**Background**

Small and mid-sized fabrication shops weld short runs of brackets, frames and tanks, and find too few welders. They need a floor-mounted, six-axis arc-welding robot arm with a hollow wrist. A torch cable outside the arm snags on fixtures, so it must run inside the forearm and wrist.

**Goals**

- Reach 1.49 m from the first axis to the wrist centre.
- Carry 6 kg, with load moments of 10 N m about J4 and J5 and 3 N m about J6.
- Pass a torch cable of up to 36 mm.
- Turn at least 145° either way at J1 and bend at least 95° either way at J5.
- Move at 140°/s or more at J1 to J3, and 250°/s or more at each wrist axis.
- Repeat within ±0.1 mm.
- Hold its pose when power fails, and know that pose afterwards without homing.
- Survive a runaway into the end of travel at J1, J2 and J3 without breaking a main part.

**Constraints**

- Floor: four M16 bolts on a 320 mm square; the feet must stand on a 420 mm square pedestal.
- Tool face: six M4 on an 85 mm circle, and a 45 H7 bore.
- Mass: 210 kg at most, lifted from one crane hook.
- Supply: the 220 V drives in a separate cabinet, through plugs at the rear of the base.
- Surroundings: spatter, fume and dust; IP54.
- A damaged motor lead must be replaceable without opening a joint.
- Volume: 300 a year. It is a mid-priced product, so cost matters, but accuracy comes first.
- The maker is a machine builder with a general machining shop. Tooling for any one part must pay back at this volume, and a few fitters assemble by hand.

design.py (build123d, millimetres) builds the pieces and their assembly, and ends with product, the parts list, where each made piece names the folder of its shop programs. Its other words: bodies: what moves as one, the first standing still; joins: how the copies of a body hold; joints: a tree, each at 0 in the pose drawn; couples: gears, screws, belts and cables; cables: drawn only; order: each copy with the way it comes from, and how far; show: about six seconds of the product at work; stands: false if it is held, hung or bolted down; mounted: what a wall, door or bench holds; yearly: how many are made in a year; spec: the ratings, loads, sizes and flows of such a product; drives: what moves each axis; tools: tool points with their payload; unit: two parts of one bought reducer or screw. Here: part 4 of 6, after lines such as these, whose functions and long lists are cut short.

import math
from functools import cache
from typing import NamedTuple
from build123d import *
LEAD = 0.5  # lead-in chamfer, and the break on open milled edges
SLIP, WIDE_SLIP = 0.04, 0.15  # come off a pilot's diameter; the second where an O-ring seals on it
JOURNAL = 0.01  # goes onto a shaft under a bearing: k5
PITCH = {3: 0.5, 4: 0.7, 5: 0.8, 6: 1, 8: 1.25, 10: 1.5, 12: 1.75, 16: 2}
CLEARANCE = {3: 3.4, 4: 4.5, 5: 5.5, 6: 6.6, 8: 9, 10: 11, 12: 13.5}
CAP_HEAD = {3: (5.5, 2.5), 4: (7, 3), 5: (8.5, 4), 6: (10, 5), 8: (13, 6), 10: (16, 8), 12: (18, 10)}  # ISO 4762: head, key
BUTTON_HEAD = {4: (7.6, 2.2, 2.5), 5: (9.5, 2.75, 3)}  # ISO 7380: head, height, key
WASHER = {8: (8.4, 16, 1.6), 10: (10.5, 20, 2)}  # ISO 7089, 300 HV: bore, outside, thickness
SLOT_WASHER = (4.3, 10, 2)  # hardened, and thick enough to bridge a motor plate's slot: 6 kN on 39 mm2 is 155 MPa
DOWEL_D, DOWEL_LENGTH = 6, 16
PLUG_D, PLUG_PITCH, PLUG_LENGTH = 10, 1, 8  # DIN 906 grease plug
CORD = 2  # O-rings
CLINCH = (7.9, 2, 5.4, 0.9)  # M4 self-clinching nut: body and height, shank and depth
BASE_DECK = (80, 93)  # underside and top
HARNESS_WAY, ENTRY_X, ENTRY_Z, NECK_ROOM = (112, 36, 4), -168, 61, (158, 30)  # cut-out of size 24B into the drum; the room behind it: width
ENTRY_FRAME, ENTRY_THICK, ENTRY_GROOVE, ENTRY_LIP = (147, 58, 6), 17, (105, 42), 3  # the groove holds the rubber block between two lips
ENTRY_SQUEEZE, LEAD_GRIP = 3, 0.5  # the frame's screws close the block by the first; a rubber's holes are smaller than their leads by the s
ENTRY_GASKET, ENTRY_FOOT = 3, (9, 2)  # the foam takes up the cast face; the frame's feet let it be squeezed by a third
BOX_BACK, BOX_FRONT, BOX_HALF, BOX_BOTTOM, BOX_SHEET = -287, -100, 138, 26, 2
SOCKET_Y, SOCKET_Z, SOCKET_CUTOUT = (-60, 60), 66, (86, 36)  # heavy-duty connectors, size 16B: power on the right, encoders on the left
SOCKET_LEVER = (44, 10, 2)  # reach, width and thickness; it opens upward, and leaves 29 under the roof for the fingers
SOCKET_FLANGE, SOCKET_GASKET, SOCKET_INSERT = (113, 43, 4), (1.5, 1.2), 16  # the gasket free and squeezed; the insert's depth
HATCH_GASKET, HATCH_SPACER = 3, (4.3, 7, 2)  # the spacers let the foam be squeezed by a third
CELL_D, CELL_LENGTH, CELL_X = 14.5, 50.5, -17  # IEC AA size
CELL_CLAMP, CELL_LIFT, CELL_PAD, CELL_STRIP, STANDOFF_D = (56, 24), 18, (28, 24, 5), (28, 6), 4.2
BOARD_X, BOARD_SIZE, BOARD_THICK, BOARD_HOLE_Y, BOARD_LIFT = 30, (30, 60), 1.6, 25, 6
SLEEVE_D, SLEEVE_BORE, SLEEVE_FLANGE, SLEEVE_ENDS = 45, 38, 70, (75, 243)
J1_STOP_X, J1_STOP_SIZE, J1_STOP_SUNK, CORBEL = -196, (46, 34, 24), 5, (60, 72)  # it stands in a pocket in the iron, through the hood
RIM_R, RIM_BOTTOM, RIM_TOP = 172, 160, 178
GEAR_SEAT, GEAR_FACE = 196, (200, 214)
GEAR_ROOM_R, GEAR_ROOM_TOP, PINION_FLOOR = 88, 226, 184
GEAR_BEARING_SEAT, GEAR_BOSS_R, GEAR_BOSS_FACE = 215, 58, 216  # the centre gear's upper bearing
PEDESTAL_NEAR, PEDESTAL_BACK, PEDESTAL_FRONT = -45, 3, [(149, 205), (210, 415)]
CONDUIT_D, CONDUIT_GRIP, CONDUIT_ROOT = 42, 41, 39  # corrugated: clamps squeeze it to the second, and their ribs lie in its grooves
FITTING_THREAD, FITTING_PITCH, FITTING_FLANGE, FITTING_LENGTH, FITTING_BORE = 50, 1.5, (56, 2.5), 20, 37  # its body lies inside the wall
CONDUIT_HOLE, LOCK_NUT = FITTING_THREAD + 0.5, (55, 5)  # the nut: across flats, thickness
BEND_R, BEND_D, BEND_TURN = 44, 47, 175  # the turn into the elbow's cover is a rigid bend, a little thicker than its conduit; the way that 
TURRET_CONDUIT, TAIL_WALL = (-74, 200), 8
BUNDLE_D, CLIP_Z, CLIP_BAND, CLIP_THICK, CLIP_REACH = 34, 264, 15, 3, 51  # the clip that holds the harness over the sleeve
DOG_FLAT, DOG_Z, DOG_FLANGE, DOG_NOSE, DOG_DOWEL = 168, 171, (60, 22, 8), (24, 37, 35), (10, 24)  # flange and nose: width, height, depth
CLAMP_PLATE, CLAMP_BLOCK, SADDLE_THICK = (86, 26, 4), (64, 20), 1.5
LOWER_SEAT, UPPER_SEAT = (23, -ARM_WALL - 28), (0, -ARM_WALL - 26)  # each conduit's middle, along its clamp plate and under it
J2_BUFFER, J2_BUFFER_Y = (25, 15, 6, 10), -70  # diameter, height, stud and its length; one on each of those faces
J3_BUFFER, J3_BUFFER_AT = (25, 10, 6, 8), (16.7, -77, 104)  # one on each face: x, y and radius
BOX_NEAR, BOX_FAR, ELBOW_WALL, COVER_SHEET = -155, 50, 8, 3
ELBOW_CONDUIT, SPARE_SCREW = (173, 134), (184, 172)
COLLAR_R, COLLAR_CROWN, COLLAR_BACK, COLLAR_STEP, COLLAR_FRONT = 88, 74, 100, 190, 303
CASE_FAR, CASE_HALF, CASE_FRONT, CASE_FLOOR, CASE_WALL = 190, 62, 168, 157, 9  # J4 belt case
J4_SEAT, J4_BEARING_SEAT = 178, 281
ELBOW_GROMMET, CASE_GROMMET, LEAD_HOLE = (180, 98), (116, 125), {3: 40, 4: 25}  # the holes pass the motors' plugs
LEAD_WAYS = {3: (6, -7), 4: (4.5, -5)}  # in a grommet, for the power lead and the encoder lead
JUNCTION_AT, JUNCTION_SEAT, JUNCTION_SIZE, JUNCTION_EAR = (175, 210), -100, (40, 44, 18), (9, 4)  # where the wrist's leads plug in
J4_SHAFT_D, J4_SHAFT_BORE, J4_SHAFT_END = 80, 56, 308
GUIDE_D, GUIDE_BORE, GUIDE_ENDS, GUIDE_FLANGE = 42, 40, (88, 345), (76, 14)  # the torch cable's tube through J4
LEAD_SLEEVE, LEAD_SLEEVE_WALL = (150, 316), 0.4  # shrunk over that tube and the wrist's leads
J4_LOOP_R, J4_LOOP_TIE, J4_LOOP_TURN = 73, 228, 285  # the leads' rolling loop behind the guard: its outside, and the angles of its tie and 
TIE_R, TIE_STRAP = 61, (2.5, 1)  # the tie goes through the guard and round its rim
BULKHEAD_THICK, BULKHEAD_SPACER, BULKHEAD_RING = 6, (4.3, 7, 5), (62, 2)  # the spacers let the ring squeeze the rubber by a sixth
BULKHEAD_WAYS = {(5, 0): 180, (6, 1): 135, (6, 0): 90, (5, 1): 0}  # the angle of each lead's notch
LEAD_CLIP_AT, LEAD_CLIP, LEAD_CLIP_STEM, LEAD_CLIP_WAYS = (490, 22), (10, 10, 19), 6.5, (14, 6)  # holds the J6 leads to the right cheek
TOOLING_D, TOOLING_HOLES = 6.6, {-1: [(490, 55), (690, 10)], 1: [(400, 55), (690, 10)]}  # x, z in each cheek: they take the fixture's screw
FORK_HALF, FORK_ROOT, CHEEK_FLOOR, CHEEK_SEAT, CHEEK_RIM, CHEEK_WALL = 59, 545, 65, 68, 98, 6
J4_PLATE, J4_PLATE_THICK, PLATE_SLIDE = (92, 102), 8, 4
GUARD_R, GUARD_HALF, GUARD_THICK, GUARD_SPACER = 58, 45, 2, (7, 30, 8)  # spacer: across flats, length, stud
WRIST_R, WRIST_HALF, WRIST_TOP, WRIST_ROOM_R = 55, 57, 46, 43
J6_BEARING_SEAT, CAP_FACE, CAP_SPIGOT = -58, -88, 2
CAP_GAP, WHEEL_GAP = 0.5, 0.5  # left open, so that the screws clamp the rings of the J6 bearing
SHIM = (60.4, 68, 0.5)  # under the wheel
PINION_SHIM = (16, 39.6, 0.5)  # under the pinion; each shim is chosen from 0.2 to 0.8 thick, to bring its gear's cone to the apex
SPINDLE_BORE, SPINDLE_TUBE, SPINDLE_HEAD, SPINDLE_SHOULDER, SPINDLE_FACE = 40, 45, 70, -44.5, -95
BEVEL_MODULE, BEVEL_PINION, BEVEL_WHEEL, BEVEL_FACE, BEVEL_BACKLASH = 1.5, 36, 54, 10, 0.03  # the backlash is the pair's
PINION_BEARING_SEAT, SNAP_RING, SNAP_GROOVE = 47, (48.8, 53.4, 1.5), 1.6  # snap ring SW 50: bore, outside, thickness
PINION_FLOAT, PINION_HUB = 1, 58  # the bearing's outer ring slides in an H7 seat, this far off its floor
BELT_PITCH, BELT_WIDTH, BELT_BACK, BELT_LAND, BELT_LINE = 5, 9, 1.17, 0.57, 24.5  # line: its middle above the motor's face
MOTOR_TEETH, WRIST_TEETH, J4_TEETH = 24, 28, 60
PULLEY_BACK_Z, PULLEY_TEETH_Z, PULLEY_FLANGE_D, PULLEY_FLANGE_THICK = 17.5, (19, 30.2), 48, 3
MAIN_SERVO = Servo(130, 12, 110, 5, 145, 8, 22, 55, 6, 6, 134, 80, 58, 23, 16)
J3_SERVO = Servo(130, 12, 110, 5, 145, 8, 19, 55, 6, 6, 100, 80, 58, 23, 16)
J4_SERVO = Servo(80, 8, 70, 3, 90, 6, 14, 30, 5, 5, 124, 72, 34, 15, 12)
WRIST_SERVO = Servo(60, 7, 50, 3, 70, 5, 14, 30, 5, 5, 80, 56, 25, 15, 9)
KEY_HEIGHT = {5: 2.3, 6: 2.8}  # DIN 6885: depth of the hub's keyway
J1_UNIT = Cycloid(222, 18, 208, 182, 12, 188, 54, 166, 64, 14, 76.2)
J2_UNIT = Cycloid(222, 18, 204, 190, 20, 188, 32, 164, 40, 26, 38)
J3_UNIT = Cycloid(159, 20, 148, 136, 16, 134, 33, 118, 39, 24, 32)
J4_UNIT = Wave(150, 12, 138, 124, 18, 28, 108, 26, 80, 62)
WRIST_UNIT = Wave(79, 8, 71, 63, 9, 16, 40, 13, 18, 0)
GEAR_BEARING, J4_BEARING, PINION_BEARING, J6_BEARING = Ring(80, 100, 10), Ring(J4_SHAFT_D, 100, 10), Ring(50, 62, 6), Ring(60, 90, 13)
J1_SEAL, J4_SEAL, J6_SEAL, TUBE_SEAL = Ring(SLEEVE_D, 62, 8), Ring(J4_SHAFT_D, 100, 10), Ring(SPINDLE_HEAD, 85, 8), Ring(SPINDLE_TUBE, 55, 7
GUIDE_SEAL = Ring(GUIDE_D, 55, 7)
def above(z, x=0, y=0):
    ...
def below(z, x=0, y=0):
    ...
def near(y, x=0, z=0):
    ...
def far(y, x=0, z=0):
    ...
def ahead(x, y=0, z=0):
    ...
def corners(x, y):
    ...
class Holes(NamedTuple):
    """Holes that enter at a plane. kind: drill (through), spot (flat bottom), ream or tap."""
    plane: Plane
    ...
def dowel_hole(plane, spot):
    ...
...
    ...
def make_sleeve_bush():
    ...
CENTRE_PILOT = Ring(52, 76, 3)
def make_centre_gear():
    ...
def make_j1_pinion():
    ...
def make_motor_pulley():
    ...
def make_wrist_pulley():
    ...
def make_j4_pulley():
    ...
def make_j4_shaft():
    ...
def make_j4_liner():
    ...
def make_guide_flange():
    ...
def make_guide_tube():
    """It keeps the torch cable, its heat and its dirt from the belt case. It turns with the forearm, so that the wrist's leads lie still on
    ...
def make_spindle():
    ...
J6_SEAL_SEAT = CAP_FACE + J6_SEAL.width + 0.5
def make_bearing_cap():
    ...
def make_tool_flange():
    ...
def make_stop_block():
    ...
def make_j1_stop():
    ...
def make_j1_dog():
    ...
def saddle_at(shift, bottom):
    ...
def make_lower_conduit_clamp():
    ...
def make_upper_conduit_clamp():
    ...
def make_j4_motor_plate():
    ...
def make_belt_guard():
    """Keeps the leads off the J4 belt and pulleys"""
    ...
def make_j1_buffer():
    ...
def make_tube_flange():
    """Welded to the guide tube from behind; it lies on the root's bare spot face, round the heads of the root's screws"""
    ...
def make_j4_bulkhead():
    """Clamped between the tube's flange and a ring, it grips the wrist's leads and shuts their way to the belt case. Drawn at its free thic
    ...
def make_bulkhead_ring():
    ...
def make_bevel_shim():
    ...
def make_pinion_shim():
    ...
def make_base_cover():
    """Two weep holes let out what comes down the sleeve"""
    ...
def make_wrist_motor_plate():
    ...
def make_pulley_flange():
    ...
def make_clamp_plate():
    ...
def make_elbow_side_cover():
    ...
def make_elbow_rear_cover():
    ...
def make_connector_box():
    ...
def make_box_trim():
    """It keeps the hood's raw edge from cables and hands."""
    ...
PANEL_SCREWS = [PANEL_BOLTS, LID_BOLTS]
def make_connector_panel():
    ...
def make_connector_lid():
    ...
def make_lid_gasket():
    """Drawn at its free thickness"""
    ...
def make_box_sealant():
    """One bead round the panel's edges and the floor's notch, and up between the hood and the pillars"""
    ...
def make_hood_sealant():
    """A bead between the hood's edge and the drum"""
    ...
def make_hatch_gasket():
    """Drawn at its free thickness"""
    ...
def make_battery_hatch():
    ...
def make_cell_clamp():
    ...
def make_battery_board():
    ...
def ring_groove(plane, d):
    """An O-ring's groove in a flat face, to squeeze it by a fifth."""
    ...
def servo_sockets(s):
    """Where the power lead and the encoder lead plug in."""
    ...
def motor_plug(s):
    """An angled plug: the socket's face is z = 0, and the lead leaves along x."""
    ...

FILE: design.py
def servo_body(s, bolts, sealed):
    notch = s.pcd / 2 / math.sqrt(2) - CAP_HEAD[s.bolt][0] / 2 - 1
    with BuildPart() as body:
        with BuildSketch():
            Rectangle(s.size, s.size)
            chamfer(vertices(), s.size / 16)
        extrude(amount=-s.body)
        with BuildSketch(above(-s.flange)):  # the corners are sunk to reach the screws
            with Locations(*corners(notch + 20, notch + 20)):
                RectangleRounded(40, 40, 4)
        extrude(amount=-s.body, mode=Mode.SUBTRACT)
        with BuildSketch(above(-s.body)):  # encoder cap
            Rectangle(s.cap, s.cap)
            chamfer(vertices(), s.cap / 4)
        extrude(amount=-s.cap_length)
        chamfer(body.edges().group_by(Axis.Z)[0], 2)
        turn(section([(0, 0), ((s.pilot - SLIP) / 2, 0), ((s.pilot - SLIP) / 2, s.pilot_height, LEAD), (0, s.pilot_height)]))
        for x, _, z in servo_sockets(s):
            rod(ahead(s.cap / 2 - 2, 0, z), s.plug, x + 2 - s.cap / 2)
        neck, drum = s.shaft / 2 + 1.55, s.size / 4 + 0.5
        turn([(0, s.pilot_height), (neck, s.pilot_height), (neck, -s.flange - 4), (drum, -s.flange - 4), (drum, -0.65 * s.body), (neck, -0.65 * s.body), (neck, -s.body - 6), (0, -s.body - 6)], mode=Mode.SUBTRACT)
        machine(bolts.clear())
        if sealed:
            ring_groove(Plane.XY, s.pilot + 2)
    return body.part


def keyed_end(s, shoulder, end):
    """A shaft end with its key and its tapped centre."""
    turn(section([(0, shoulder), ((s.shaft - 0.02) / 2, shoulder), ((s.shaft - 0.02) / 2, end, LEAD), (0, end)]))
    with BuildSketch(ahead(0, 0, (shoulder + end) / 2)) as key:
        SlotOverall(end - shoulder - 3, s.key - 0.02, rotation=90)
    extrude(key.sketch, amount=s.shaft / 2 + KEY_HEIGHT[s.key] - 0.3, dir=(1, 0, 0))
    machine(end_thread(s))


def end_thread(s):
    return Holes(above(s.shaft_length), [(0, 0)], s.end_thread, 3 * s.end_thread - 1, "tap", PITCH[s.end_thread])


def servo_rotor(s):
    neck, drum, top, bottom = s.shaft / 2 + 1.5, s.size / 4, -s.flange - 4.05, -0.65 * s.body + 0.05
    with BuildPart() as rotor:
        turn([(0, s.pilot_height + 1), (neck, s.pilot_height + 1), (neck, top), (drum, top), (drum, bottom), (neck, bottom), (neck, -s.body - 5), (0, -s.body - 5)])
        keyed_end(s, s.pilot_height + 1, s.shaft_length)
    return rotor.part


def make_main_motor():
    return servo_body(MAIN_SERVO, MAIN_MOTOR_BOLTS, True)


def make_main_rotor():
    return servo_rotor(MAIN_SERVO)


def make_j3_motor():
    return servo_body(J3_SERVO, MAIN_MOTOR_BOLTS, True)


def make_j3_rotor():
    return servo_rotor(J3_SERVO)


def make_j4_motor():
    return servo_body(J4_SERVO, J4_MOTOR_BOLTS, False)


def make_j4_rotor():
    return servo_rotor(J4_SERVO)


def make_wrist_motor():
    return servo_body(WRIST_SERVO, WRIST_MOTOR_BOLTS, False)


def make_wrist_rotor():
    return servo_rotor(WRIST_SERVO)


# ================================================================ bought: cycloidal reducers (seat on z = 0, output face up); their discs and pins are not drawn
def cycloid_case(u, bolts):
    r, pilot = u.carrier_d / 2 + 0.05, (u.pilot_d - WIDE_SLIP) / 2
    with BuildPart() as case:
        turn(section([(r, -u.pilot), (pilot, -u.pilot, 1), (pilot, 0), (u.flange_d / 2, 0), (u.flange_d / 2, u.flange, 1), (u.body_d / 2, u.flange), (u.body_d / 2, u.body, 1), (r, u.body),
                      (r, u.body - 8), (r + 4, u.body - 8), (r + 4, 0), (r, 0)]))
        turn([(pilot, -3), (pilot - 0.8 * CORD, -3), (pilot - 0.8 * CORD, -3.6 - CORD), (pilot, -3.6 - CORD)], mode=Mode.SUBTRACT)  # O-ring
        machine(bolts.clear())
    return case.part


def cycloid_carrier(u, bolts, dowel, port, ring, bore):
    r = (u.carrier_d - SLIP) / 2
    with BuildPart() as carrier:
        turn(section([*bore, (r, u.face, LEAD), (r, u.body - 8.05), (r + 4, u.body - 8.05), (r + 4, 0.05), (r, 0.05), (r, -u.back, 1)]))
        machine(bolts.tapped(), dowel_hole(above(u.face), dowel), Holes(above(u.face), [port], PLUG_D - PLUG_PITCH, u.face + u.back))
        ring_groove(above(u.face), ring)
        ring_groove(above(u.face, *port), PORT_RING)
    return carrier.part


def make_j1_case():
    return cycloid_case(J1_UNIT, J1_CASE_BOLTS)


def make_j2_case():
    return cycloid_case(J2_UNIT, J2_CASE_BOLTS)


def make_j3_case():
    return cycloid_case(J3_UNIT, J3_CASE_BOLTS)


def make_j1_carrier():
    u, r = J1_UNIT, J1_UNIT.bore / 2
    return cycloid_carrier(u, J1_CARRIER_BOLTS, (J1_DOWEL[0], -J1_DOWEL[1]), J1_PORT, J1_RING, [(r, -u.back), (r, 10), (r + 4, 10), (r + 4, 24), (24, 24), (24, u.face)])


def make_j2_carrier():
    return cycloid_carrier(J2_UNIT, J2_CARRIER_BOLTS, J2_DOWEL, J2_PORT, ARM_RING, [(J2_UNIT.bore / 2, -J2_UNIT.back), (J2_UNIT.bore / 2, J2_UNIT.face)])


def make_j3_carrier():
    return cycloid_carrier(J3_UNIT, J3_CARRIER_BOLTS, J3_DOWEL, J3_PORT, ARM_RING, [(J3_UNIT.bore / 2, -J3_UNIT.back), (J3_UNIT.bore / 2, J3_UNIT.face)])


def make_j1_input():  # in the turret's frame
    r, bore, ledge = (CENTRE_PILOT.outer - SLIP) / 2, CENTRE_PILOT.bore / 2, RIM_BOTTOM - 10.05
    with BuildPart() as tube:
        turn(section([(bore, ledge - 13.9), (r + 4, ledge - 13.9), (r + 4, ledge), (r, ledge), (r, GEAR_SEAT, LEAD), (bore, GEAR_SEAT)]))
        machine(GEAR_BOLTS.tapped())
    return tube.part


def input_gear(s, u, bolt):
    """The reducer's input gear, on the motor's shaft."""
    top, start = bolt.plane.origin.Z, s.pilot_height + 1
    with BuildPart() as gear:
        turn(section([(s.shaft / 2, start, LEAD), (u.bore / 2 - 1, start, 1), (u.bore / 2 - 1, s.shaft_length + 8), (11, s.shaft_length + 12), (11, top, 1), (3.3, top), (3.3, s.shaft_length + 0.5), (s.shaft / 2, s.shaft_length + 0.5)]))
        keyway(s, start, s.shaft_length)
    return gear.part


def make_j2_input():
    return input_gear(MAIN_SERVO, J2_UNIT, J2_INPUT_BOLT)


def make_j3_input():
    return input_gear(J3_SERVO, J3_UNIT, J3_INPUT_BOLT)


# ================================================================ bought: strain-wave units (seat on z = 0, input up, output face down)
def wave_case(u, bolts):
    r, body, gen = u.output_d / 2 + 0.05, (u.body_d - SLIP) / 2, u.generator_d / 2 + 0.05
    with BuildPart() as case:
        turn(section([(r, -u.front), (body, -u.front, LEAD), (body, 0), (u.flange_d / 2, 0), (u.flange_d / 2, u.flange, LEAD), (body - 2, u.flange), (body - 2, u.back, 1), (gen, u.back),
                      (gen, u.back - 4), (r + 4, u.back - 4), (r + 4, 4 - u.front), (r, 4 - u.front)]))
        machine(bolts.clear())
    return case.part


def wave_output(u, bolts):
    """The flexible cup with its hub and the inner ring of the output bearing."""
    r, ledge = (u.output_d - SLIP) / 2, 4.05 - u.front
    with BuildPart() as output:
        turn(section([(u.bore / 2, -u.face), (r, -u.face, LEAD), (r, ledge), (r + 4, ledge), (r + 4, u.back - 4.05), (r + 2.5, u.back - 4.05), (r + 2.5, 0), (u.bore / 2, 0)]))
        machine(bolts.tapped())
    return output.part


def generator_section(u, top):
    r, cam = (u.generator_d - SLIP) / 2, u.output_d / 2 + 2.3
    return [(u.bore / 2, 0.1), (r, 0.1), (r, u.back - 11), (cam, u.back - 11), (cam, u.back - 4.1), (r, u.back - 4.1), (r, top), (u.bore / 2, top)]


def make_j4_case():
    return wave_case(J4_UNIT, J4_CASE_BOLTS)


def make_j4_output():
    return wave_output(J4_UNIT, J4_SHAFT_BOLTS)


def make_j4_generator():
    with BuildPart() as generator:
        turn(generator_section(J4_UNIT, J4_PULLEY_SEAT))
        machine(J4_PULLEY_BOLTS.tapped())
    return generator.part


def make_wrist_case():
    return wave_case(WRIST_UNIT, WRIST_CASE_BOLTS)


def make_wrist_output():
    return wave_output(WRIST_UNIT, WRIST_OUTPUT_BOLTS)


def make_wrist_generator():
    with BuildPart() as generator:
        turn(generator_section(WRIST_UNIT, PULLEY_BACK_Z))
        keyed_end(WRIST_SERVO, PULLEY_BACK_Z, WRIST_SERVO.shaft_length)
    return generator.part


# ================================================================ bought: bevel pair (apex at the origin), belts, bearings, seals
def bevel_gear(teeth, mate, back):
    """back: the section behind the teeth, from the heel round to the toe."""
    cone, slope = BEVEL_MODULE * math.hypot(teeth, mate) / 2, math.atan2(teeth, mate)
    toe = 1 - BEVEL_FACE / cone
    at = lambda h, share=1: (share * (cone * math.sin(slope) + h * math.cos(slope)), share * (cone * math.cos(slope) - h * math.sin(slope)))
    virtual = teeth / math.cos(slope)
    flank = [(r * math.cos(a) - BEVEL_MODULE * virtual / 2, r * math.sin(a)) for r, a in gear_gap(BEVEL_MODULE, virtual, BEVEL_BACKLASH / 2)]
    ends = [gap_outline(Plane((at(0, k)[0], 0, at(0, k)[1]), x_dir=(math.cos(slope), 0, -math.sin(slope)), z_dir=(math.sin(slope), 0, math.cos(slope))), [(x * k, y * k) for x, y in flank]) for k in (toe - 0.04, 1.04)]
    with BuildPart() as gap:
        loft(ends, ruled=True)
    with BuildPart() as gear:
        turn([at(-2 * BEVEL_MODULE, toe), at(BEVEL_MODULE, toe), at(BEVEL_MODULE), at(-2 * BEVEL_MODULE), *back])
        with PolarLocations(0, teeth):
            add(gap.part, mode=Mode.SUBTRACT)
    return gear.part


PINION_OUTPUT = Pos(0, 0, CHEEK_SEAT)  # the J6 unit, seen from its pinion
SNAP_SEAT = PINION_BEARING_SEAT + PINION_BEARING.width
PINION_BACK = WRIST_OUTPUT_FACE - PINION_SHIM[2]


def make_bevel_pinion():
    r, pilot, seat, web = (PINION_BEARING.bore + JOURNAL) / 2, WRIST_UNIT.output_d / 2, PINION_BEARING_SEAT, WRIST_OUTPUT_FACE - WRIST_OUTPUT_BOLTS.grip
    groove = [(r, SNAP_SEAT), (SNAP_RING[0] / 2, SNAP_SEAT), (SNAP_RING[0] / 2, SNAP_SEAT + SNAP_GROOVE), (r, SNAP_SEAT + SNAP_GROOVE)]
    with BuildPart() as pinion:
        add(bevel_gear(BEVEL_PINION, BEVEL_WHEEL, [(r + 1.5, seat - 3), (r + 1.5, seat), (r, seat), *groove, (r, PINION_HUB - LEAD), (r - LEAD, PINION_HUB), (pilot, PINION_HUB), (pilot, PINION_BACK),
                                                   (0, PINION_BACK), (0, web), (18.5, web), (18.5, 33.5)]))
        machine(WRIST_OUTPUT_BOLTS.moved(PINION_OUTPUT).clear())
    return pinion.part


def make_snap_ring():
    """It backs the inner ring, so that the pinion locates its bearing and the outer ring may float."""
    bore, outer, thick = SNAP_RING
    with BuildPart() as ring:
        with BuildSketch():
            Circle(outer / 2)
            Circle(bore / 2, mode=Mode.SUBTRACT)
            Rectangle(outer, 3, align=(Align.MIN, Align.CENTER), mode=Mode.SUBTRACT)
        extrude(amount=thick)
    return ring.part


def make_bevel_wheel():
    r, bore, web = J6_BEARING.bore / 2 + 0.02, SPINDLE_TUBE / 2 + 0.5, -SPINDLE_SHOULDER - WHEEL_BOLTS.grip
    foot, floor = -J6_BEARING_SEAT - SHIM[2], -SPINDLE_SHOULDER - WHEEL_GAP
    with BuildPart() as wheel:
        add(bevel_gear(BEVEL_WHEEL, BEVEL_PINION, [(SHIM[1] / 2, 35), (SHIM[1] / 2, foot), (r, foot), (r, floor), (bore, floor), (bore, web), (30.3, web)]))
        machine(WHEEL_BOLTS.moved(J6_WHEEL.inverse()).clear())
    return wheel.part


def timing_belt(belt):
    c, r1, r2 = belt.centres(), pitch_r(MOTOR_TEETH) + BELT_BACK, pitch_r(belt.driven) + BELT_BACK
    a = math.asin((r1 - r2) / c)
    first, second = (r1 * math.sin(a), r1 * math.cos(a)), (c + r2 * math.sin(a), r2 * math.cos(a))
    tooth = [(-1.55, 0), (-0.7, 1.9), (0.7, 1.9), (1.55, 0)]
    with BuildPart() as loop:
        with BuildSketch(above(BELT_LINE - BELT_WIDTH / 2)):
            with BuildLine():
                Line(first, second)
                ThreePointArc(second, (c + r2, 0), (second[0], -second[1]))
                Line((second[0], -second[1]), (first[0], -first[1]))
                ThreePointArc((first[0], -first[1]), (-r1, 0), first)
            make_face()
            Polygon(*[belt.point((k + 0.5) * BELT_PITCH + s, -BELT_LAND - h) for k in range(belt.teeth) for s, h in tooth][::-1], align=None, mode=Mode.SUBTRACT)
        extrude(amount=BELT_WIDTH, dir=(0, 0, 1))
    return loop.part


def make_j4_belt():
    return timing_belt(J4_DRIVE)


def make_j5_belt():
    return timing_belt(J5_DRIVE)


def make_j6_belt():
    return timing_belt(J6_DRIVE)


def outer_ring(b):
    p, c, h = (b.bore + b.outer) / 4 + 0.05, b.width / 2, (b.outer - b.bore) / 9
    with BuildPart() as ring:
        turn(section([(p, 0), (b.outer / 2, 0, 0.3), (b.outer / 2, b.width, 0.3), (p, b.width), (p, c + h), (p + h, c), (p, c - h)]))
    return ring.part


def inner_ring(b):
    """Its row of balls or rollers is drawn as a ridge."""
    p, c, h = (b.bore + b.outer) / 4, b.width / 2, (b.outer - b.bore) / 9
    with BuildPart() as ring:
        turn(section([(b.bore / 2, 0, 0.3), (p, 0), (p, c - h), (p + h, c), (p, c + h), (p, b.width), (b.bore / 2, b.width, 0.3)]))
    return ring.part


def make_gear_bearing_outer():
    return outer_ring(GEAR_BEARING)


def make_gear_bearing_inner():
    return inner_ring(GEAR_BEARING)


def make_j4_bearing_outer():
    return outer_ring(J4_BEARING)


def make_j4_bearing_inner():
    return inner_ring(J4_BEARING)


def make_pinion_bearing_outer():
    return outer_ring(PINION_BEARING)


def make_pinion_bearing_inner():
    return inner_ring(PINION_BEARING)


def make_j6_bearing_outer():
    return outer_ring(J6_BEARING)


def make_j6_bearing_inner():
    return inner_ring(J6_BEARING)


def lip_seal(b):
    """Air side on z = 0; the lip is drawn as it sits on the shaft."""
    r, h = b.bore / 2, (b.outer - b.bore) / 2
    shape = [(0.93, 0), (1, 0.1), (1, 0.9), (0.93, 1), (0.76, 1), (0.72, 0.28), (0.36, 0.28), (0.38, 0.95), (0.23, 0.95), (0, 0.72), (0.2, 0.28), (0.22, 0)]
    with BuildPart() as seal:
        turn([(r + a * h, k * b.width) for a, k in shape])
    return seal.part


def make_j1_seal():
    return lip_seal(J1_SEAL)


def make_j4_seal():
    return lip_seal(J4_SEAL)


def make_j6_seal():
    return lip_seal(J6_SEAL)


def make_tube_seal():
    return lip_seal(TUBE_SEAL)


def o_ring(bore):
    with BuildPart() as ring:
        Torus((bore + CORD) / 2, CORD / 2)
    return ring.part


# ================================================================ bought: fasteners and electrics
def hex_socket(z, key, depth):
    with BuildSketch(above(z)) as socket:
        RegularPolygon(key / 2, 6, major_radius=False)
    extrude(socket.sketch, amount=-depth, mode=Mode.SUBTRACT)


@cache
def cap_screw(m, length):
    head, key = CAP_HEAD[m]
    with BuildPart() as screw:
        turn(section([(0, -length), (m / 2, -length, min(0.12 * m, 0.6)), (m / 2, 0), (head / 2, 0), (head / 2, m, m / 10), (0, m)]))
        hex_socket(m, key, 0.55 * m)
    return screw.part


@cache
def button_screw(m, length):
    head, height, key = BUTTON_HEAD[m]
    with BuildPart() as screw:
        turn(section([(0, -length), (m / 2, -length, 0.12 * m), (m / 2, 0), (head / 2, 0), (head / 2, 0.15 * height), (0.45 * head, 0.4 * height), (0.22 * head, height), (0, height)]))
        hex_socket(height, key, 0.6 * height)
    return screw.part


def dowel_pin(d, length):
    with BuildPart() as dowel:
        turn(section([(0, 0), (d / 2, 0, d / 10), (d / 2, length, d / 10), (0, length)]))
    return dowel.part


def make_grease_plug():
    with BuildPart() as plug:
        turn(section([(0, -PLUG_LENGTH), (PLUG_D / 2, -PLUG_LENGTH, 0.6), (PLUG_D / 2, 0, 0.6), (0, 0)]))
        hex_socket(0, 5, 4)
    return plug.part


@cache
def flat_washer(bore, outer, thick):
    with BuildPart() as washer:
        with BuildSketch():
            Circle(outer / 2)
            Circle(bore / 2, mode=Mode.SUBTRACT)
        extrude(amount=thick)
    return washer.part


def stud_buffer(d, height, stud, length):
    with BuildPart() as buffer:
        turn([(0, -length), (stud / 2, -length), (stud / 2, 0), (d / 2, 0), (d / 2, height, 2), (0, height)])
    return buffer.part


def make_conduit_fitting():
    """The wall's outside is z = 0. The conduit clicks in over a rib, down to a shoulder; a gasket lies under the flange."""
    (flange, thick), r, socket, rib, floor = FITTING_FLANGE, FITTING_THREAD / 2, CONDUIT_D / 2, CONDUIT_ROOT / 2, 3 - FITTING_LENGTH
    with BuildPart() as fitting:
        turn(section([(socket, thick, LEAD), (flange / 2, thick, LEAD), (flange / 2, 0), (r, 0), (r, -FITTING_LENGTH, 1), (FITTING_BORE / 2, -FITTING_LENGTH, 1), (FITTING_BORE / 2, floor), (socket, floor),
                      (socket, -7), (rib, -7), (socket, -4)]))
        with Locations((0, -flange / 2), (0, flange / 2)):  # flats for a spanner
            Box(flange, 3, 2 * thick, mode=Mode.SUBTRACT)
    return fitting.part


BEND_MOUTH = ahead(BEND_R + FITTING_LENGTH, 0, FITTING_FLANGE[1] + BEND_R)


def make_conduit_bend():
    """Screwed into the wall like the straight fitting, it turns the harness through a right angle, so that the conduit only flexes in the plane of J3."""
    (flange, thick), r, bore, socket, rib = FITTING_FLANGE, FITTING_THREAD / 2, FITTING_BORE / 2, CONDUIT_D / 2, CONDUIT_ROOT / 2
    with BuildPart() as bend:
        with BuildSketch(above(thick)):
            Circle(BEND_D / 2)
            Circle(bore, mode=Mode.SUBTRACT)
        revolve(axis=Axis((BEND_R, 0, thick), (0, 1, 0)), revolution_arc=90)
        turn(section([(bore, thick), (flange / 2, thick, LEAD), (flange / 2, 0), (r, 0), (r, -FITTING_LENGTH, 1), (bore, -FITTING_LENGTH, 1)]))
        turn(section([(socket, 0, LEAD), (BEND_D / 2, 0, LEAD), (BEND_D / 2, -FITTING_LENGTH), (socket, -FITTING_LENGTH), (socket, -10), (rib, -10), (socket, -7)]), BEND_MOUTH)
    return bend.part


def make_lock_nut():
    with BuildPart() as nut:
        with BuildSketch():
            RegularPolygon(LOCK_NUT[0] / 2, 6, major_radius=False)
            Circle(FITTING_THREAD / 2, mode=Mode.SUBTRACT)
        extrude(amount=-LOCK_NUT[1])
    return nut.part


def make_conduit_saddle():
    """Its bead lies in a groove of the conduit."""
    width, band = CLAMP_BLOCK
    with BuildPart() as saddle:
        rod(near(band / 2), CONDUIT_GRIP + 2 * SADDLE_THICK, band)
        split(bisect_by=Plane.XY)
        Box(width, band, SADDLE_THICK, align=(Align.CENTER, Align.CENTER, Align.MIN))
        turn([(0, -band), (CONDUIT_GRIP / 2, -band), (CONDUIT_GRIP / 2, -1.5), (CONDUIT_ROOT / 2, 0), (CONDUIT_GRIP / 2, 1.5), (CONDUIT_GRIP / 2, band), (0, band)], near(0), Mode.SUBTRACT)
        machine(SADDLE_BOLTS.clear())
    return saddle.part


def make_harness_clip():
    """Its tab lies on z = 0, and its loop stands on the J1 axis."""
    loop = far(-CLIP_BAND / 2, 0, PEDESTAL_BACK)
    with BuildPart() as clip:
        rod(loop, BUNDLE_D + 2 * CLIP_THICK, CLIP_BAND)
        Box(CLIP_REACH + CLIP_BAND / 2, CLIP_BAND, CLIP_THICK, align=(Align.MIN, Align.CENTER, Align.MIN))
        rod(loop, BUNDLE_D, CLIP_BAND, Mode.SUBTRACT)
        machine(CLIP_BOLT.clear())
    return clip.part

def make_lead_clip():
    """Its split stem snaps through the cheek's floor."""
    r, wall = LEAD_CLIP_STEM / 2 - 0.1, CHEEK_FLOOR - FORK_HALF + 0.1
    with BuildPart() as clip:
        extrude(slab(Plane.XY, *LEAD_CLIP[:2], 1), amount=LEAD_CLIP[2])
        turn([(0, 0), (r, 0), (r, -wall), (r + 0.5, -wall), (r - 1, -wall - 5), (0, -wall - 5)])
        extrude(slab(below(0), LEAD_CLIP[0], 3, 0.5), amount=wall + 5, mode=Mode.SUBTRACT)
        machine(*[Holes(ahead(LEAD_CLIP[0] / 2), [(0, z)], lead_d(6, k), LEAD_CLIP[0]) for k, z in enumerate(LEAD_CLIP_WAYS)])
    return clip.part


def make_blanking_plug():
    r, length = TOOLING_D / 2 + 0.2, CHEEK_FLOOR - FORK_HALF
    with BuildPart() as plug:
        turn(section([(0, 1.5), (5, 1.5, LEAD), (5, 0), (r, 0), (r, -length, LEAD), (0, -length)]))
    return plug.part


def make_wrist_connector():
    """Socket and plug, drawn as one with the seam between them"""
    (length, width, height), (ear, thick) = JUNCTION_SIZE, JUNCTION_EAR
    with BuildPart() as pair:
        extrude(slab(Plane.XY, length, width, 2), amount=height)
        extrude(slab(Plane.XY, 12, width + 2 * ear, 3), amount=thick)
        with Locations((-8, 0, height)):
            Box(0.5, width, 1, mode=Mode.SUBTRACT)
        machine(JUNCTION_BOLTS.clear())
    return pair.part


def lead_grommet(axis):
    """A split rubber plug that is pushed into a wall from z = 0 down."""
    r = LEAD_HOLE[axis] / 2
    with BuildPart() as plug:
        turn(section([(0, 1.5), (r + 2, 1.5, LEAD), (r + 2, 0), (r + 0.1, 0), (r + 0.1, -7, LEAD), (0, -7)]))
        machine(*[Holes(above(1.5), [(0, y)], lead_d(axis, k), 9) for k, y in enumerate(LEAD_WAYS[axis])])
    return plug.part


POWER_LEAD_D, ENCODER_LEAD_D, EARTH_LEAD_D = {1: 12, 2: 12, 3: 11, 4: 7, 5: 6, 6: 6}, 5, 4
EARTH_WAY, ENTRY_COLUMNS, SOCKET_COLUMNS, ENTRY_ROW = (2, 9), ((-14, -30, -43), (43, 30, 17)), ((33, 17, 4), (4, -12, -28)), 9


def lead_d(axis, k):
    return (POWER_LEAD_D[axis], ENCODER_LEAD_D)[k]


def on_tube(axis, k):
    """The radius at which a lead lies on the guide tube."""
    return (GUIDE_D + lead_d(axis, k)) / 2 + 0.1


def entry_way(axis, k, columns=ENTRY_COLUMNS):
    """Where a lead passes the entry block, in two rows: power (k = 0) on the right, encoders on the left."""
    return columns[k][(axis - 1) // 2], ENTRY_ROW * (-1) ** axis


def make_entry_block():
    """Slit to each hole, it is laid round the leads; squeezed by its frame, it holds them where they begin to twist and shuts the box off from the drum. Drawn free, without the slits"""
    (width, height), thick = ENTRY_GROOVE, ENTRY_THICK - 2 * ENTRY_LIP
    ways = [(EARTH_WAY, EARTH_LEAD_D), *[(entry_way(axis, k), lead_d(axis, k)) for axis in POWER_LEAD_D for k in (0, 1)]]
    with BuildPart() as block:
        extrude(slab(Plane.XY, width, height + ENTRY_SQUEEZE, 1), amount=-thick)
        machine(*[Holes(Plane.XY, [spot], d - LEAD_GRIP, thick) for spot, d in ways])
    return block.part


ENTRY_CLAMP_THREAD = ENTRY_CLAMP_BOLT.moved(Rot(Z=180)).tapped()


def make_entry_frame():
    """One of two like halves."""
    width, height = ENTRY_GROOVE
    with BuildPart() as half:
        extrude(slab(Plane.XY, *ENTRY_FRAME), amount=ENTRY_THICK)
        extrude(slab(Plane.XY, width - 2 * ENTRY_LIP, height - 2 * ENTRY_LIP, 1), amount=ENTRY_THICK, mode=Mode.SUBTRACT)
        extrude(slab(above(ENTRY_LIP), width, height, 1), amount=ENTRY_THICK - 2 * ENTRY_LIP, mode=Mode.SUBTRACT)
        for spot in ENTRY_BOLTS.spots:
            rod(below(0, *spot), *ENTRY_FOOT)
        split(bisect_by=far(0))
        machine(ENTRY_BOLTS.moved(Pos(0, 0, -ENTRY_FOOT[1])).clear(), ENTRY_CLAMP_BOLT.clear(), ENTRY_CLAMP_BOLT.sunk(ENTRY_FRAME[1] / 2 - ENTRY_CLAMP_BOLT.grip), ENTRY_CLAMP_THREAD)
    return half.part


def make_lead_sleeve():
    """Drawn as it lies shrunk on the guide tube and the four leads"""
    (back, front), r, d = LEAD_SLEEVE, on_tube(5, 0), lead_d(5, 0) + 0.3
    with BuildPart() as sleeve:
        with BuildSketch(above(back)):
            for wall, mode in ((LEAD_SLEEVE_WALL, Mode.ADD), (0, Mode.SUBTRACT)):
                with BuildLine(mode=Mode.PRIVATE) as leads:
                    CenterArc((0, 0), r, 0, max(BULKHEAD_WAYS.values()))
                SlotArc(leads.edge(), d + 2 * wall, mode=mode)
                Circle(GUIDE_D / 2 + wall, mode=mode)
        extrude(amount=front - back)
    return sleeve.part


def make_loop_tie():
    """The guard's front is z = 0, and x points away from J4."""
    (width, thick), span, height = TIE_STRAP, J4_LOOP_R - TIE_R, GUARD_THICK + 14
    side = near(width / 2, TIE_R + span / 2, height / 2)
    with BuildPart() as tie:
        extrude(slab(side, span + 2 * thick, height + 2 * thick, thick), amount=width)
        extrude(slab(side, span, height, 0.1), amount=width, mode=Mode.SUBTRACT)
        extrude(slab(below(0, TIE_R + span / 2), 2 * width, 2 * width, 0.5), amount=4)
    return tie.part


def make_earth_lug():
    width, thick = LUG_PALM
    with BuildPart() as lug:
        with BuildSketch():
            with Locations((2, 0)):
                SlotOverall(width + 4, width)
            Circle(EARTH_BOLT.m / 2 + 0.15, mode=Mode.SUBTRACT)
        extrude(amount=thick)
        rod(ahead(6, 0, LUG_TUBE / 2 + 0.05), LUG_TUBE, LUG_LENGTH - 6)
    return lug.part


def make_clinch_nut():
    body, height, shank, depth = CLINCH
    with BuildPart() as nut:
        turn([(2, -depth), (shank / 2, -depth), (shank / 2, 0), (body / 2, 0), (body / 2, height), (2, height)])
    return nut.part


SPACER_THREAD = Holes(above(GUARD_SPACER[1]), [(0, 0)], GUARD_BOLTS.m, 8, "tap", PITCH[GUARD_BOLTS.m])
SPACER_UNDERCUT = 1.5 * SPACER_THREAD.pitch


def make_guard_spacer():
    flats, length, stud = GUARD_SPACER
    with BuildPart() as spacer:
        rod(Plane.XY, 1.18 * flats, length)
        chamfer(spacer.edges().filter_by(GeomType.CIRCLE), 0.08 * flats)
        with BuildSketch():
            RegularPolygon(flats / 2, 6, major_radius=False, rotation=30)
        extrude(amount=length, mode=Mode.INTERSECT)
        rod(below(0), GUARD_BOLTS.m - 1.3 * SPACER_THREAD.pitch, SPACER_UNDERCUT)
        rod(below(-SPACER_UNDERCUT), GUARD_BOLTS.m, stud - SPACER_UNDERCUT)
        chamfer(spacer.edges().group_by(Axis.Z)[0], 0.6 * SPACER_THREAD.pitch)
        machine(SPACER_THREAD)
    return spacer.part


def make_cell_pad():
    """Drawn at its free thickness: the cells squeeze it by three tenths."""
    with BuildPart() as pad:
        extrude(slab(below(CELL_LIFT, CELL_X), *CELL_PAD[:2], 1), amount=CELL_PAD[2])
    return pad.part


def make_cell_strip():
    with BuildPart() as strip:
        with BuildSketch():
            Rectangle(*CELL_STRIP, align=(Align.CENTER, Align.MIN))
        extrude(amount=CELL_STRIP[1])
    return strip.part


def spacer_sleeve(bore, outer, length):
    with BuildPart() as spacer:
        turn([(bore / 2, 0), (outer / 2, 0), (outer / 2, length), (bore / 2, length)])
    return spacer.part


def heavy_socket(*contacts):
    """Bulkhead housing 16B with its insert and its locking lever, which stands open; the lid's face is z = 0. contacts: diameter, middle, pitches and counts of each field."""
    seat, (length, width), (reach, band, thick) = SOCKET_GASKET[1], SOCKET_CUTOUT, SOCKET_LEVER
    with BuildPart() as socket:
        with BuildSketch(above(20 - band / 2)):
            Rectangle(length + 5 + 2 * thick, reach, align=(Align.CENTER, Align.MAX))
            Rectangle(length + 5, reach - thick, align=(Align.CENTER, Align.MAX), mode=Mode.SUBTRACT)
        extrude(amount=band)
        extrude(slab(above(seat), *SOCKET_FLANGE), amount=SOCKET_BOLTS.grip - seat)
        extrude(slab(above(seat), length + 7, SOCKET_FLANGE[1], 5), amount=28 - seat)
        rod(ahead(-length / 2 - 9, 0, 20), 6, length + 18)
        extrude(slab(above(28), length, width, 3), amount=-12, mode=Mode.SUBTRACT)
        extrude(slab(above(seat), length - 4, width - 3, 2), amount=-SOCKET_INSERT - seat)
        with BuildSketch(above(16)):
            for d, x, *grid in contacts:
                with Locations((x, 0)), GridLocations(*grid):
                    Circle(d / 2)
        extrude(amount=9)
        machine(SOCKET_BOLTS.clear())
    return socket.part


def make_power_socket():
    return heavy_socket((4, -22, 14, 10, 3, 3), (1.6, 19, 6, 7, 6, 4))


def make_encoder_socket():
    return heavy_socket((1.6, 0, 6, 7, 12, 4))


def flange_gasket(outside, window, bolts, hole, thick):
    with BuildPart() as gasket:
        with BuildSketch():
            RectangleRounded(*outside)
            RectangleRounded(*window, mode=Mode.SUBTRACT)
            with Locations(*bolts.spots):
                Circle(hole / 2, mode=Mode.SUBTRACT)
        extrude(amount=thick)
    return gasket.part


def make_cell():
    with BuildPart() as cell:
        Cylinder(CELL_D / 2, CELL_LENGTH)
        fillet(cell.edges().filter_by(GeomType.CIRCLE), 0.8)
    return cell.part


def standoff(lift):
    with BuildPart() as post:
        with BuildSketch():
            Circle(STANDOFF_D / 2)
            Circle(1.5, mode=Mode.SUBTRACT)
        extrude(amount=lift + BOX_SHEET)
    return post.part


# ================================================================ places of the small parts, in the product's frame
def on(link, *sets):
    return [link * place for bolts in sets for place in bolts.places()]


def each(bolts, *places):
    return [p for place in places for p in on(place, bolts)]


def dowel_at(plane, spot):
    return plane.location * Pos(*spot, -DOWEL_LENGTH / 2)


J3_UNIT_AT, J4_UNIT_AT = ELBOW * J3_CASE, ELBOW * J4_CASE
J5_UNIT_AT, J6_UNIT_AT = FOREARM * J5_CASE, FOREARM * J6_CASE
J4_ROTOR, J4_INPUT = (ELBOW * J4_BELT_AT * p for p in J4_DRIVE.pulleys())
J4_INPUT = J4_INPUT * Pos(0, 0, CASE_FLOOR - J4_SEAT)
J5_ROTOR, J5_INPUT = (FOREARM * J5_BELT_AT * p for p in J5_DRIVE.pulleys())
J6_ROTOR, J6_INPUT = (FOREARM * J6_BELT_AT * p for p in J6_DRIVE.pulleys())
PULLEYS = [J4_ROTOR, J5_ROTOR, J6_ROTOR, J5_INPUT, J6_INPUT]
ALONG_J4 = FOREARM * ahead(0).location
CLAMPS = [ARM * place for place in CLAMP_AT]
STOPS = J2_STOP_AT + [ELBOW * place for place in J3_STOP_AT]
PORTS = [link * port.plane.location for link, ports in ((Location(), [BASE_PORT, *TURRET_PORTS]), (ARM, ARM_PORTS), (ELBOW, [ELBOW_PORT]), (WRIST, WRIST_PORTS)) for port in ports]
DOWELS = [dowel_at(above(RIM_BOTTOM - J1_UNIT.face), J1_DOWEL), ARM * J2_CARRIER * dowel_at(above(J2_UNIT.face), J2_DOWEL), ARM * J3_CARRIER * dowel_at(above(J3_UNIT.face), J3_DOWEL),
          ALONG_J4 * dowel_at(above(J4_SHAFT_END), J4_DOWEL), WRIST * dowel_at(below(SPINDLE_FACE), FLANGE_DOWEL)]
CARRIERS = [(J1_CASE, J1_UNIT, J1_PORT), (ARM * J2_CARRIER, J2_UNIT, J2_PORT), (ARM * J3_CARRIER, J3_UNIT, J3_PORT)]
NUTS = [place * Pos(0, 0, -bolts.grip - BOX_SHEET) * Rot(X=180) for bolts in (HATCH_BOLTS.moved(HATCH), *PANEL_SCREWS) for place in bolts.places()]
SPARE_NUT = ELBOW * far(BOX_NEAR, *SPARE_SCREW).location
GASKET_SPACERS = [HATCH * Pos(x, y) for x, y in HATCH_BOLTS.spots] + [LID_SEAT.location * Pos(x, y) for x, y in LID_BOLTS.spots]
PLATE_SCREWS = on(ELBOW * J4_BELT_AT, J4_PLATE_BOLTS) + each(WRIST_PLATE_BOLTS, FOREARM * J5_PLATE, FOREARM * J6_PLATE)
BLANKS = [link * holes.plane.location * Pos(x, y) for link, sets in ((FOREARM, FOREARM_TOOLING), (Location(), [BASE_TOOLING])) for holes in sets for x, y in holes.spots]
SADDLES = [place * saddle_at(*seat) for place, seat in zip(CLAMPS, (LOWER_SEAT, UPPER_SEAT))]
# Each motor, and how far its power plug and its encoder plug are turned on their sockets
MOTORS = {1: (J1_MOTOR, MAIN_SERVO, 0, 0), 2: (J2_MOTOR, MAIN_SERVO, 45, 45), 3: (ELBOW * J3_MOTOR, J3_SERVO, 0, 0),
          4: (ELBOW * J4_MOTOR, J4_SERVO, 90, 135), 5: (FOREARM * J5_MOTOR, WRIST_SERVO, 90, 0), 6: (FOREARM * J6_MOTOR, WRIST_SERVO, -45, -45)}
PLUGS = {(axis, k): motor * ahead(*servo_sockets(servo)[k]).location * Rot(Z=turns[k]) for axis, (motor, servo, *turns) in MOTORS.items() for k in (0, 1)}
EARTH_AT = EARTH_BOLT.plane.location * Pos(0, 0, -EARTH_BOLT.grip) * Rot(Z=180)
IN_FACE, IN_PILOT = -0.4 * CORD, -3.3 - CORD / 2  # where an O-ring lies in its groove

if __name__ == "__main__":
    main_motor, main_rotor, wrist_motor, wrist_rotor = make_main_motor(), make_main_rotor(), make_wrist_motor(), make_wrist_rotor()
    wrist_case, wrist_output, wrist_generator = make_wrist_case(), make_wrist_output(), make_wrist_generator()
    motor_pulley, wrist_pulley, pulley_flange, motor_plate = make_motor_pulley(), make_wrist_pulley(), make_pulley_flange(), make_wrist_motor_plate()
    stop_block, clamp_plate, dowel, plug, cell = make_stop_block(), make_clamp_plate(), dowel_pin(DOWEL_D, DOWEL_LENGTH), make_grease_plug(), make_cell()
    nut, spacer, clip, lock_nut, motor_ring = make_clinch_nut(), make_guard_spacer(), make_harness_clip(), make_lock_nut(), o_ring(MAIN_SERVO.pilot + 2)
    bush, entry_frame, saddle, main_plug, small_plug = make_sleeve_bush(), make_entry_frame(), make_conduit_saddle(), motor_plug(MAIN_SERVO), motor_plug(WRIST_SERVO)
    hatch_spacer, cell_strip, socket_gasket, blank = spacer_sleeve(*HATCH_SPACER), make_cell_strip(), flange_gasket(SOCKET_FLANGE, (*SOCKET_CUTOUT, 3), SOCKET_BOLTS, CLEARANCE[SOCKET_BOLTS.m], SOCKET_GASKET[0]), make_blanking_plug()
    j2_buffer, j3_buffer, bulkhead_spacer = stud_buffer(*J2_BUFFER), stud_buffer(*J3_BUFFER), spacer_sleeve(*BULKHEAD_SPACER)
    cap = lambda bolts: cap_screw(bolts.m, bolts.length)
    button = lambda bolts: button_screw(bolts.m, bolts.length)
    washer = lambda bolts: flat_washer(*WASHER[bolts.m])
    assembly = Compound(children=[
        Location() * make_base(),  # Base-1
        Location() * make_cable_sleeve(),  # Cable sleeve-1
        *[end.location * bush for end in (below(SLEEVE_ENDS[0]), above(SLEEVE_ENDS[1]))],  # Sleeve bush
        Pos(0, 0, BASE_DECK[0] + 0.7 * CORD) * o_ring(SLEEVE_D),  # Sleeve O-ring-1
        ahead(ENTRY_X - ENTRY_FOOT[1] - ENTRY_LIP, 0, ENTRY_Z).location * make_entry_block(),  # Entry block-1
        *[place * entry_frame for place in ENTRY_HALVES],  # Entry frame
        ENTRY * flange_gasket(ENTRY_FRAME, HARNESS_WAY, ENTRY_BOLTS, ENTRY_FOOT[0], ENTRY_GASKET),  # Entry gasket-1
        Location() * make_base_cover(),  # Base cover-1
        EARTH_AT * make_earth_lug(),  # Earth lug-1
        *[place * nut for place in [*NUTS, SPARE_NUT]],  # Clinch nut
        Location() * make_connector_box(),  # Connector box-1
        Location() * make_connector_panel(),  # Connector panel-1
        Location() * make_box_trim(),  # Box trim-1
        Location() * make_connector_lid(),  # Connector lid-1
        Location() * make_lid_gasket(),  # Lid gasket-1
        SOCKETS[0] * make_power_socket(),  # Power socket-1
        SOCKETS[1] * make_encoder_socket(),  # Encoder socket-1
        *[place * socket_gasket for place in SOCKETS],  # Socket gasket
        Location() * make_box_sealant(),  # Box sealant-1
        Location() * make_hood_sealant(),  # Hood sealant-1
        HATCH_SEAT.location * Pos(0, 0, -HATCH_GASKET) * make_hatch_gasket(),  # Hatch gasket-1
        *[place * hatch_spacer for place in GASKET_SPACERS],  # Hatch spacer
        HATCH * make_battery_hatch(),  # Battery hatch-1
        *[HATCH * Pos(CELL_X, 0) * Rot(Z=90 * k) * Pos(0, CELL_D if k % 2 else CELL_LENGTH / 2) * cell_strip for k in range(4)],  # Cell strip
        *[HATCH * Pos(CELL_X + k * CELL_D / 2, 0, CELL_D / 2) * Rot(X=90) * cell for k in (-1, 1)],  # Encoder cell
        HATCH * make_cell_clamp(),  # Cell clamp-1
        HATCH * make_cell_pad(),  # Cell pad-1
        *[HATCH * Pos(x, y, -BOX_SHEET) * standoff(CELL_LIFT) for x, y in CELL_BOLTS.spots],  # Cell standoff
        *[HATCH * Pos(x, y, -BOX_SHEET) * standoff(BOARD_LIFT) for x, y in BOARD_BOLTS.spots],  # Board standoff
        HATCH * Pos(BOARD_X, 0, BOARD_LIFT) * make_battery_board(),  # Battery board-1
        J1_STOP * make_j1_stop(),  # J1 stop-1
        Pos(J1_STOP_X, 0, HOOD_TOP) * make_j1_buffer(),  # J1 buffer-1
        Location() * make_turret(),  # Turret-1
        J1_CASE * make_j1_case(),  # J1 reducer case-1
        J1_CASE * make_j1_carrier(),  # J1 reducer carrier-1
        Location() * make_j1_input(),  # J1 reducer input-1
        Location() * make_centre_gear(),  # Centre gear-1
        Pos(0, 0, GEAR_BEARING_SEAT) * make_gear_bearing_outer(),  # Gear bearing outer ring-1
        Pos(0, 0, GEAR_BEARING_SEAT) * make_gear_bearing_inner(),  # Gear bearing inner ring-1
        J1_ROTOR * make_j1_pinion(),  # J1 pinion-1
        J1_ROTOR * Pos(0, 0, PINION_ENDS[1]) * flat_washer(*PINION_WASHER),  # Pinion washer-1
        below(GEAR_ROOM_TOP + J1_SEAL.width + 0.5).location * make_j1_seal(),  # J1 seal-1
        J1_DOG * make_j1_dog(),  # J1 dog-1
        J1_DOG * Pos(0, 0, -DOG_DOWEL[1] / 2) * dowel_pin(*DOG_DOWEL),  # Dog dowel-1
        *[place * clip for place in (HARNESS_CLIP, LOOP_CLIP)],  # Harness clip
        *[place * main_motor for place in (J1_MOTOR, J2_MOTOR)],  # Main motor
        *[place * main_rotor for place in (J1_ROTOR, J2_MOTOR)],  # Main rotor
        J2_CASE * make_j2_case(),  # J2 reducer case-1
        ARM * J2_CARRIER * make_j2_carrier(),  # J2 reducer carrier-1
        J2_MOTOR * make_j2_input(),  # J2 reducer input-1
        *[place * stop_block for place in STOPS],  # Stop block
        ARM * make_upper_arm(),  # Upper arm-1
        *[ARM * face.location * j2_buffer for face in J2_BUFFERS],  # J2 buffer
        *[ARM * face.location * j3_buffer for face in J3_BUFFERS],  # J3 buffer
        *[place * clamp_plate for place in CLAMPS],  # Clamp plate
        CLAMPS[0] * make_lower_conduit_clamp(),  # Lower conduit clamp-1
        CLAMPS[1] * make_upper_conduit_clamp(),  # Upper conduit clamp-1
        *[place * saddle for place in SADDLES],  # Conduit saddle
        ELBOW * make_elbow_housing(),  # Elbow housing-1
        J3_UNIT_AT * make_j3_case(),  # J3 reducer case-1
        ARM * J3_CARRIER * make_j3_carrier(),  # J3 reducer carrier-1
        ELBOW * J3_MOTOR * make_j3_input(),  # J3 reducer input-1
        ELBOW * J3_MOTOR * make_j3_motor(),  # J3 motor-1
        ELBOW * J3_MOTOR * make_j3_rotor(),  # J3 rotor-1
        ELBOW * make_elbow_side_cover(),  # Elbow side cover-1
        ELBOW * make_elbow_rear_cover(),  # Elbow rear cover-1
        TURRET_FITTING * make_conduit_fitting(),  # Conduit fitting-1
        ELBOW * ELBOW_FITTING * make_conduit_bend(),  # Conduit bend-1
        *[place * lock_nut for place in (TURRET_FITTING * Pos(0, 0, -TAIL_WALL), ELBOW * ELBOW_NUT)],  # Lock nut
        ELBOW * GROMMET_SEATS[3].location * lead_grommet(3),  # J3 lead grommet-1
        ELBOW * GROMMET_SEATS[4].location * lead_grommet(4),  # J4 lead grommet-1
        ELBOW * JUNCTION * make_wrist_connector(),  # Wrist connector-1
        ALONG_J4 * make_guide_flange(),  # Guide flange-1
        ALONG_J4 * below(COLLAR_BACK - COVER_SHEET - 0.5).location * lip_seal(GUIDE_SEAL),  # Guide seal-1
        ALONG_J4 * make_guide_tube(),  # Guide tube-1
        ALONG_J4 * make_tube_flange(),  # Tube flange-1
        ALONG_J4 * make_lead_sleeve(),  # Lead sleeve-1
        J4_UNIT_AT * make_j4_case(),  # J4 reducer case-1
        FOREARM * J4_OUTPUT * make_j4_output(),  # J4 reducer output-1
        J4_INPUT * make_j4_generator(),  # J4 wave generator-1
        J4_INPUT * make_j4_pulley(),  # J4 pulley-1
        ELBOW * J4_BELT_AT * make_j4_motor_plate(),  # J4 motor plate-1
        ELBOW * J4_MOTOR * make_j4_motor(),  # J4 motor-1
        J4_ROTOR * make_j4_rotor(),  # J4 rotor-1
        ELBOW * J4_BELT_AT * make_j4_belt(),  # J4 belt-1
        *[ELBOW * J4_BELT_AT * Pos(x, y, J4_PLATE_THICK) * spacer for x, y in GUARD_BOLTS.spots],  # Guard spacer
        ELBOW * J4_BELT_AT * make_belt_guard(),  # Belt guard-1

        ELBOW * J4_BELT_AT * Pos(J4_MOTOR_Y, 0, GUARD_SEAT) * Rot(Z=180 - J4_LOOP_TIE) * make_loop_tie(),  # Loop tie-1
        ALONG_J4 * make_j4_shaft(),  # J4 shaft-1
        ALONG_J4 * make_j4_liner(),  # J4 liner-1
        ALONG_J4 * Pos(0, 0, J4_BEARING_SEAT) * make_j4_bearing_outer(),  # J4 bearing outer ring-1
        ALONG_J4 * Pos(0, 0, J4_BEARING_SEAT) * make_j4_bearing_inner(),  # J4 bearing inner ring-1
        ALONG_J4 * below(COLLAR_FRONT).location * make_j4_seal(),  # J4 seal-1
        FOREARM * make_forearm(),  # Forearm-1
        ALONG_J4 * Pos(0, 0, BULKHEAD_X) * make_j4_bulkhead(),  # J4 bulkhead-1
        *[ALONG_J4 * Pos(x, y, BULKHEAD_X) * bulkhead_spacer for x, y in BULKHEAD_BOLTS.spots],  # Bulkhead spacer
        ALONG_J4 * make_bulkhead_ring(),  # Bulkhead ring-1
        FOREARM * LEAD_CLIP_SEAT.location * make_lead_clip(),  # Lead clip-1
        *[place * blank for place in BLANKS],  # Blanking plug
        FOREARM * make_right_belt_cover(),  # Right belt cover-1
        FOREARM * make_left_belt_cover(),  # Left belt cover-1
        *[FOREARM * place * motor_plate for place in (J5_PLATE, J6_PLATE)],  # Wrist motor plate
        *[FOREARM * place * wrist_motor for place in (J5_MOTOR, J6_MOTOR)],  # Wrist motor
        *[place * wrist_rotor for place in (J5_ROTOR, J6_ROTOR)],  # Wrist rotor
        *[place * motor_pulley for place in PULLEYS[:3]],  # Motor pulley
        *[place * wrist_pulley for place in PULLEYS[3:]],  # Wrist pulley
        *[place * Pos(0, 0, PULLEY_TEETH_Z[1]) * pulley_flange for place in PULLEYS],  # Pulley flange
        FOREARM * J5_BELT_AT * make_j5_belt(),  # J5 belt-1
        FOREARM * J6_BELT_AT * make_j6_belt(),  # J6 belt-1
        J5_UNIT_AT * wrist_case,  # J5 reducer case-1
        WRIST * J5_OUTPUT * wrist_output,  # J5 reducer output-1
        J5_INPUT * wrist_generator,  # J5 wave generator-1
        J6_UNIT_AT * wrist_case,  # J6 reducer case-1
        WRIST * J6_PINION * PINION_OUTPUT * wrist_output,  # J6 reducer output-1
        J6_INPUT * wrist_generator,  # J6 wave generator-1
        WRIST * make_wrist_housing(),  # Wrist housing-1
        WRIST * J6_PINION * make_bevel_pinion(),  # Bevel pinion-1
        WRIST * J6_PINION * Pos(0, 0, PINION_BACK) * make_pinion_shim(),  # Pinion shim-1
        WRIST * far(PINION_BEARING_SEAT).location * make_pinion_bearing_outer(),  # Pinion bearing outer ring-1
        WRIST * far(PINION_BEARING_SEAT).location * make_pinion_bearing_inner(),  # Pinion bearing inner ring-1
        WRIST * far(SNAP_SEAT).location * make_snap_ring(),  # Snap ring-1
        WRIST * J6_WHEEL * make_bevel_wheel(),  # Bevel wheel-1
        WRIST * Pos(0, 0, J6_BEARING_SEAT) * make_bevel_shim(),  # Bevel shim-1
        WRIST * make_spindle(),  # Spindle-1
        WRIST * Pos(0, 0, CAP_SEAT) * make_j6_bearing_outer(),  # J6 bearing outer ring-1
        WRIST * Pos(0, 0, CAP_SEAT) * make_j6_bearing_inner(),  # J6 bearing inner ring-1
        WRIST * make_bearing_cap(),  # Bearing cap-1
        WRIST * Pos(0, 0, J6_SEAL_SEAT - J6_SEAL.width) * make_j6_seal(),  # J6 seal-1
        WRIST * below(WRIST_TOP - 0.5).location * make_tube_seal(),  # Tube seal-1
        WRIST * make_tool_flange(),  # Tool flange-1
        J1_CASE * Pos(0, 0, IN_PILOT) * o_ring(J1_UNIT.pilot_d - 2 * CORD),  # J1 case O-ring-1
        J2_CASE * Pos(0, 0, IN_PILOT) * o_ring(J2_UNIT.pilot_d - 2 * CORD),  # J2 case O-ring-1
        J3_UNIT_AT * Pos(0, 0, IN_PILOT) * o_ring(J3_UNIT.pilot_d - 2 * CORD),  # J3 case O-ring-1
        J1_CASE * Pos(0, 0, J1_UNIT.face + IN_FACE) * o_ring(J1_RING),  # J1 carrier O-ring-1
        *[place * Pos(0, 0, unit.face + IN_FACE) * o_ring(ARM_RING) for place, unit, _ in CARRIERS[1:]],  # Arm carrier O-ring
        *[place * Pos(*port, unit.face + IN_FACE) * o_ring(PORT_RING) for place, unit, port in CARRIERS],  # Port O-ring
        *[place * Pos(0, 0, IN_FACE) * motor_ring for place in (J1_MOTOR, J2_MOTOR, ELBOW * J3_MOTOR)],  # Main motor O-ring
        *[place * dowel for place in DOWELS],  # Dowel
        *[place * plug for place in PORTS],  # Grease plug
        *[PLUGS[axis, 0] * main_plug for axis in (1, 2, 3)],  # Main power plug
        *[PLUGS[axis, 1] * main_plug for axis in (1, 2, 3)],  # Main encoder plug
        *[PLUGS[axis, 0] * small_plug for axis in (4, 5, 6)],  # Small power plug
        *[PLUGS[axis, 1] * small_plug for axis in (4, 5, 6)],  # Small encoder plug
        *[place * washer(J2_CARRIER_BOLTS) for place in on(ARM * J2_CARRIER, J2_CARRIER_BOLTS)],  # J2 carrier washer
        *[place * washer(J3_CARRIER_BOLTS) for place in on(ARM * J3_CARRIER, J3_CARRIER_BOLTS)],  # J3 carrier washer
        *[place * Pos(0, 0, -SLOT_WASHER[2]) * flat_washer(*SLOT_WASHER) for place in PLATE_SCREWS],  # Slot washer
        *[place * cap(J1_CARRIER_BOLTS) for place in on(J1_CASE, J1_CARRIER_BOLTS)],  # J1 carrier screw
        *[place * cap(J1_CASE_BOLTS) for place in on(J1_CASE, J1_CASE_BOLTS)],  # J1 case screw
        *[place * cap(GEAR_BOLTS) for place in GEAR_BOLTS.places()],  # Centre gear screw
        *[place * cap(PINION_BOLT) for place in on(J1_ROTOR, PINION_BOLT)],  # Pinion screw
        *[place * cap(MAIN_MOTOR_BOLTS) for place in each(MAIN_MOTOR_BOLTS, J1_MOTOR, J2_MOTOR, ELBOW * J3_MOTOR)],  # Main motor screw
        *[place * cap(DOG_BOLTS) for place in on(J1_DOG, DOG_BOLTS)],  # Dog screw
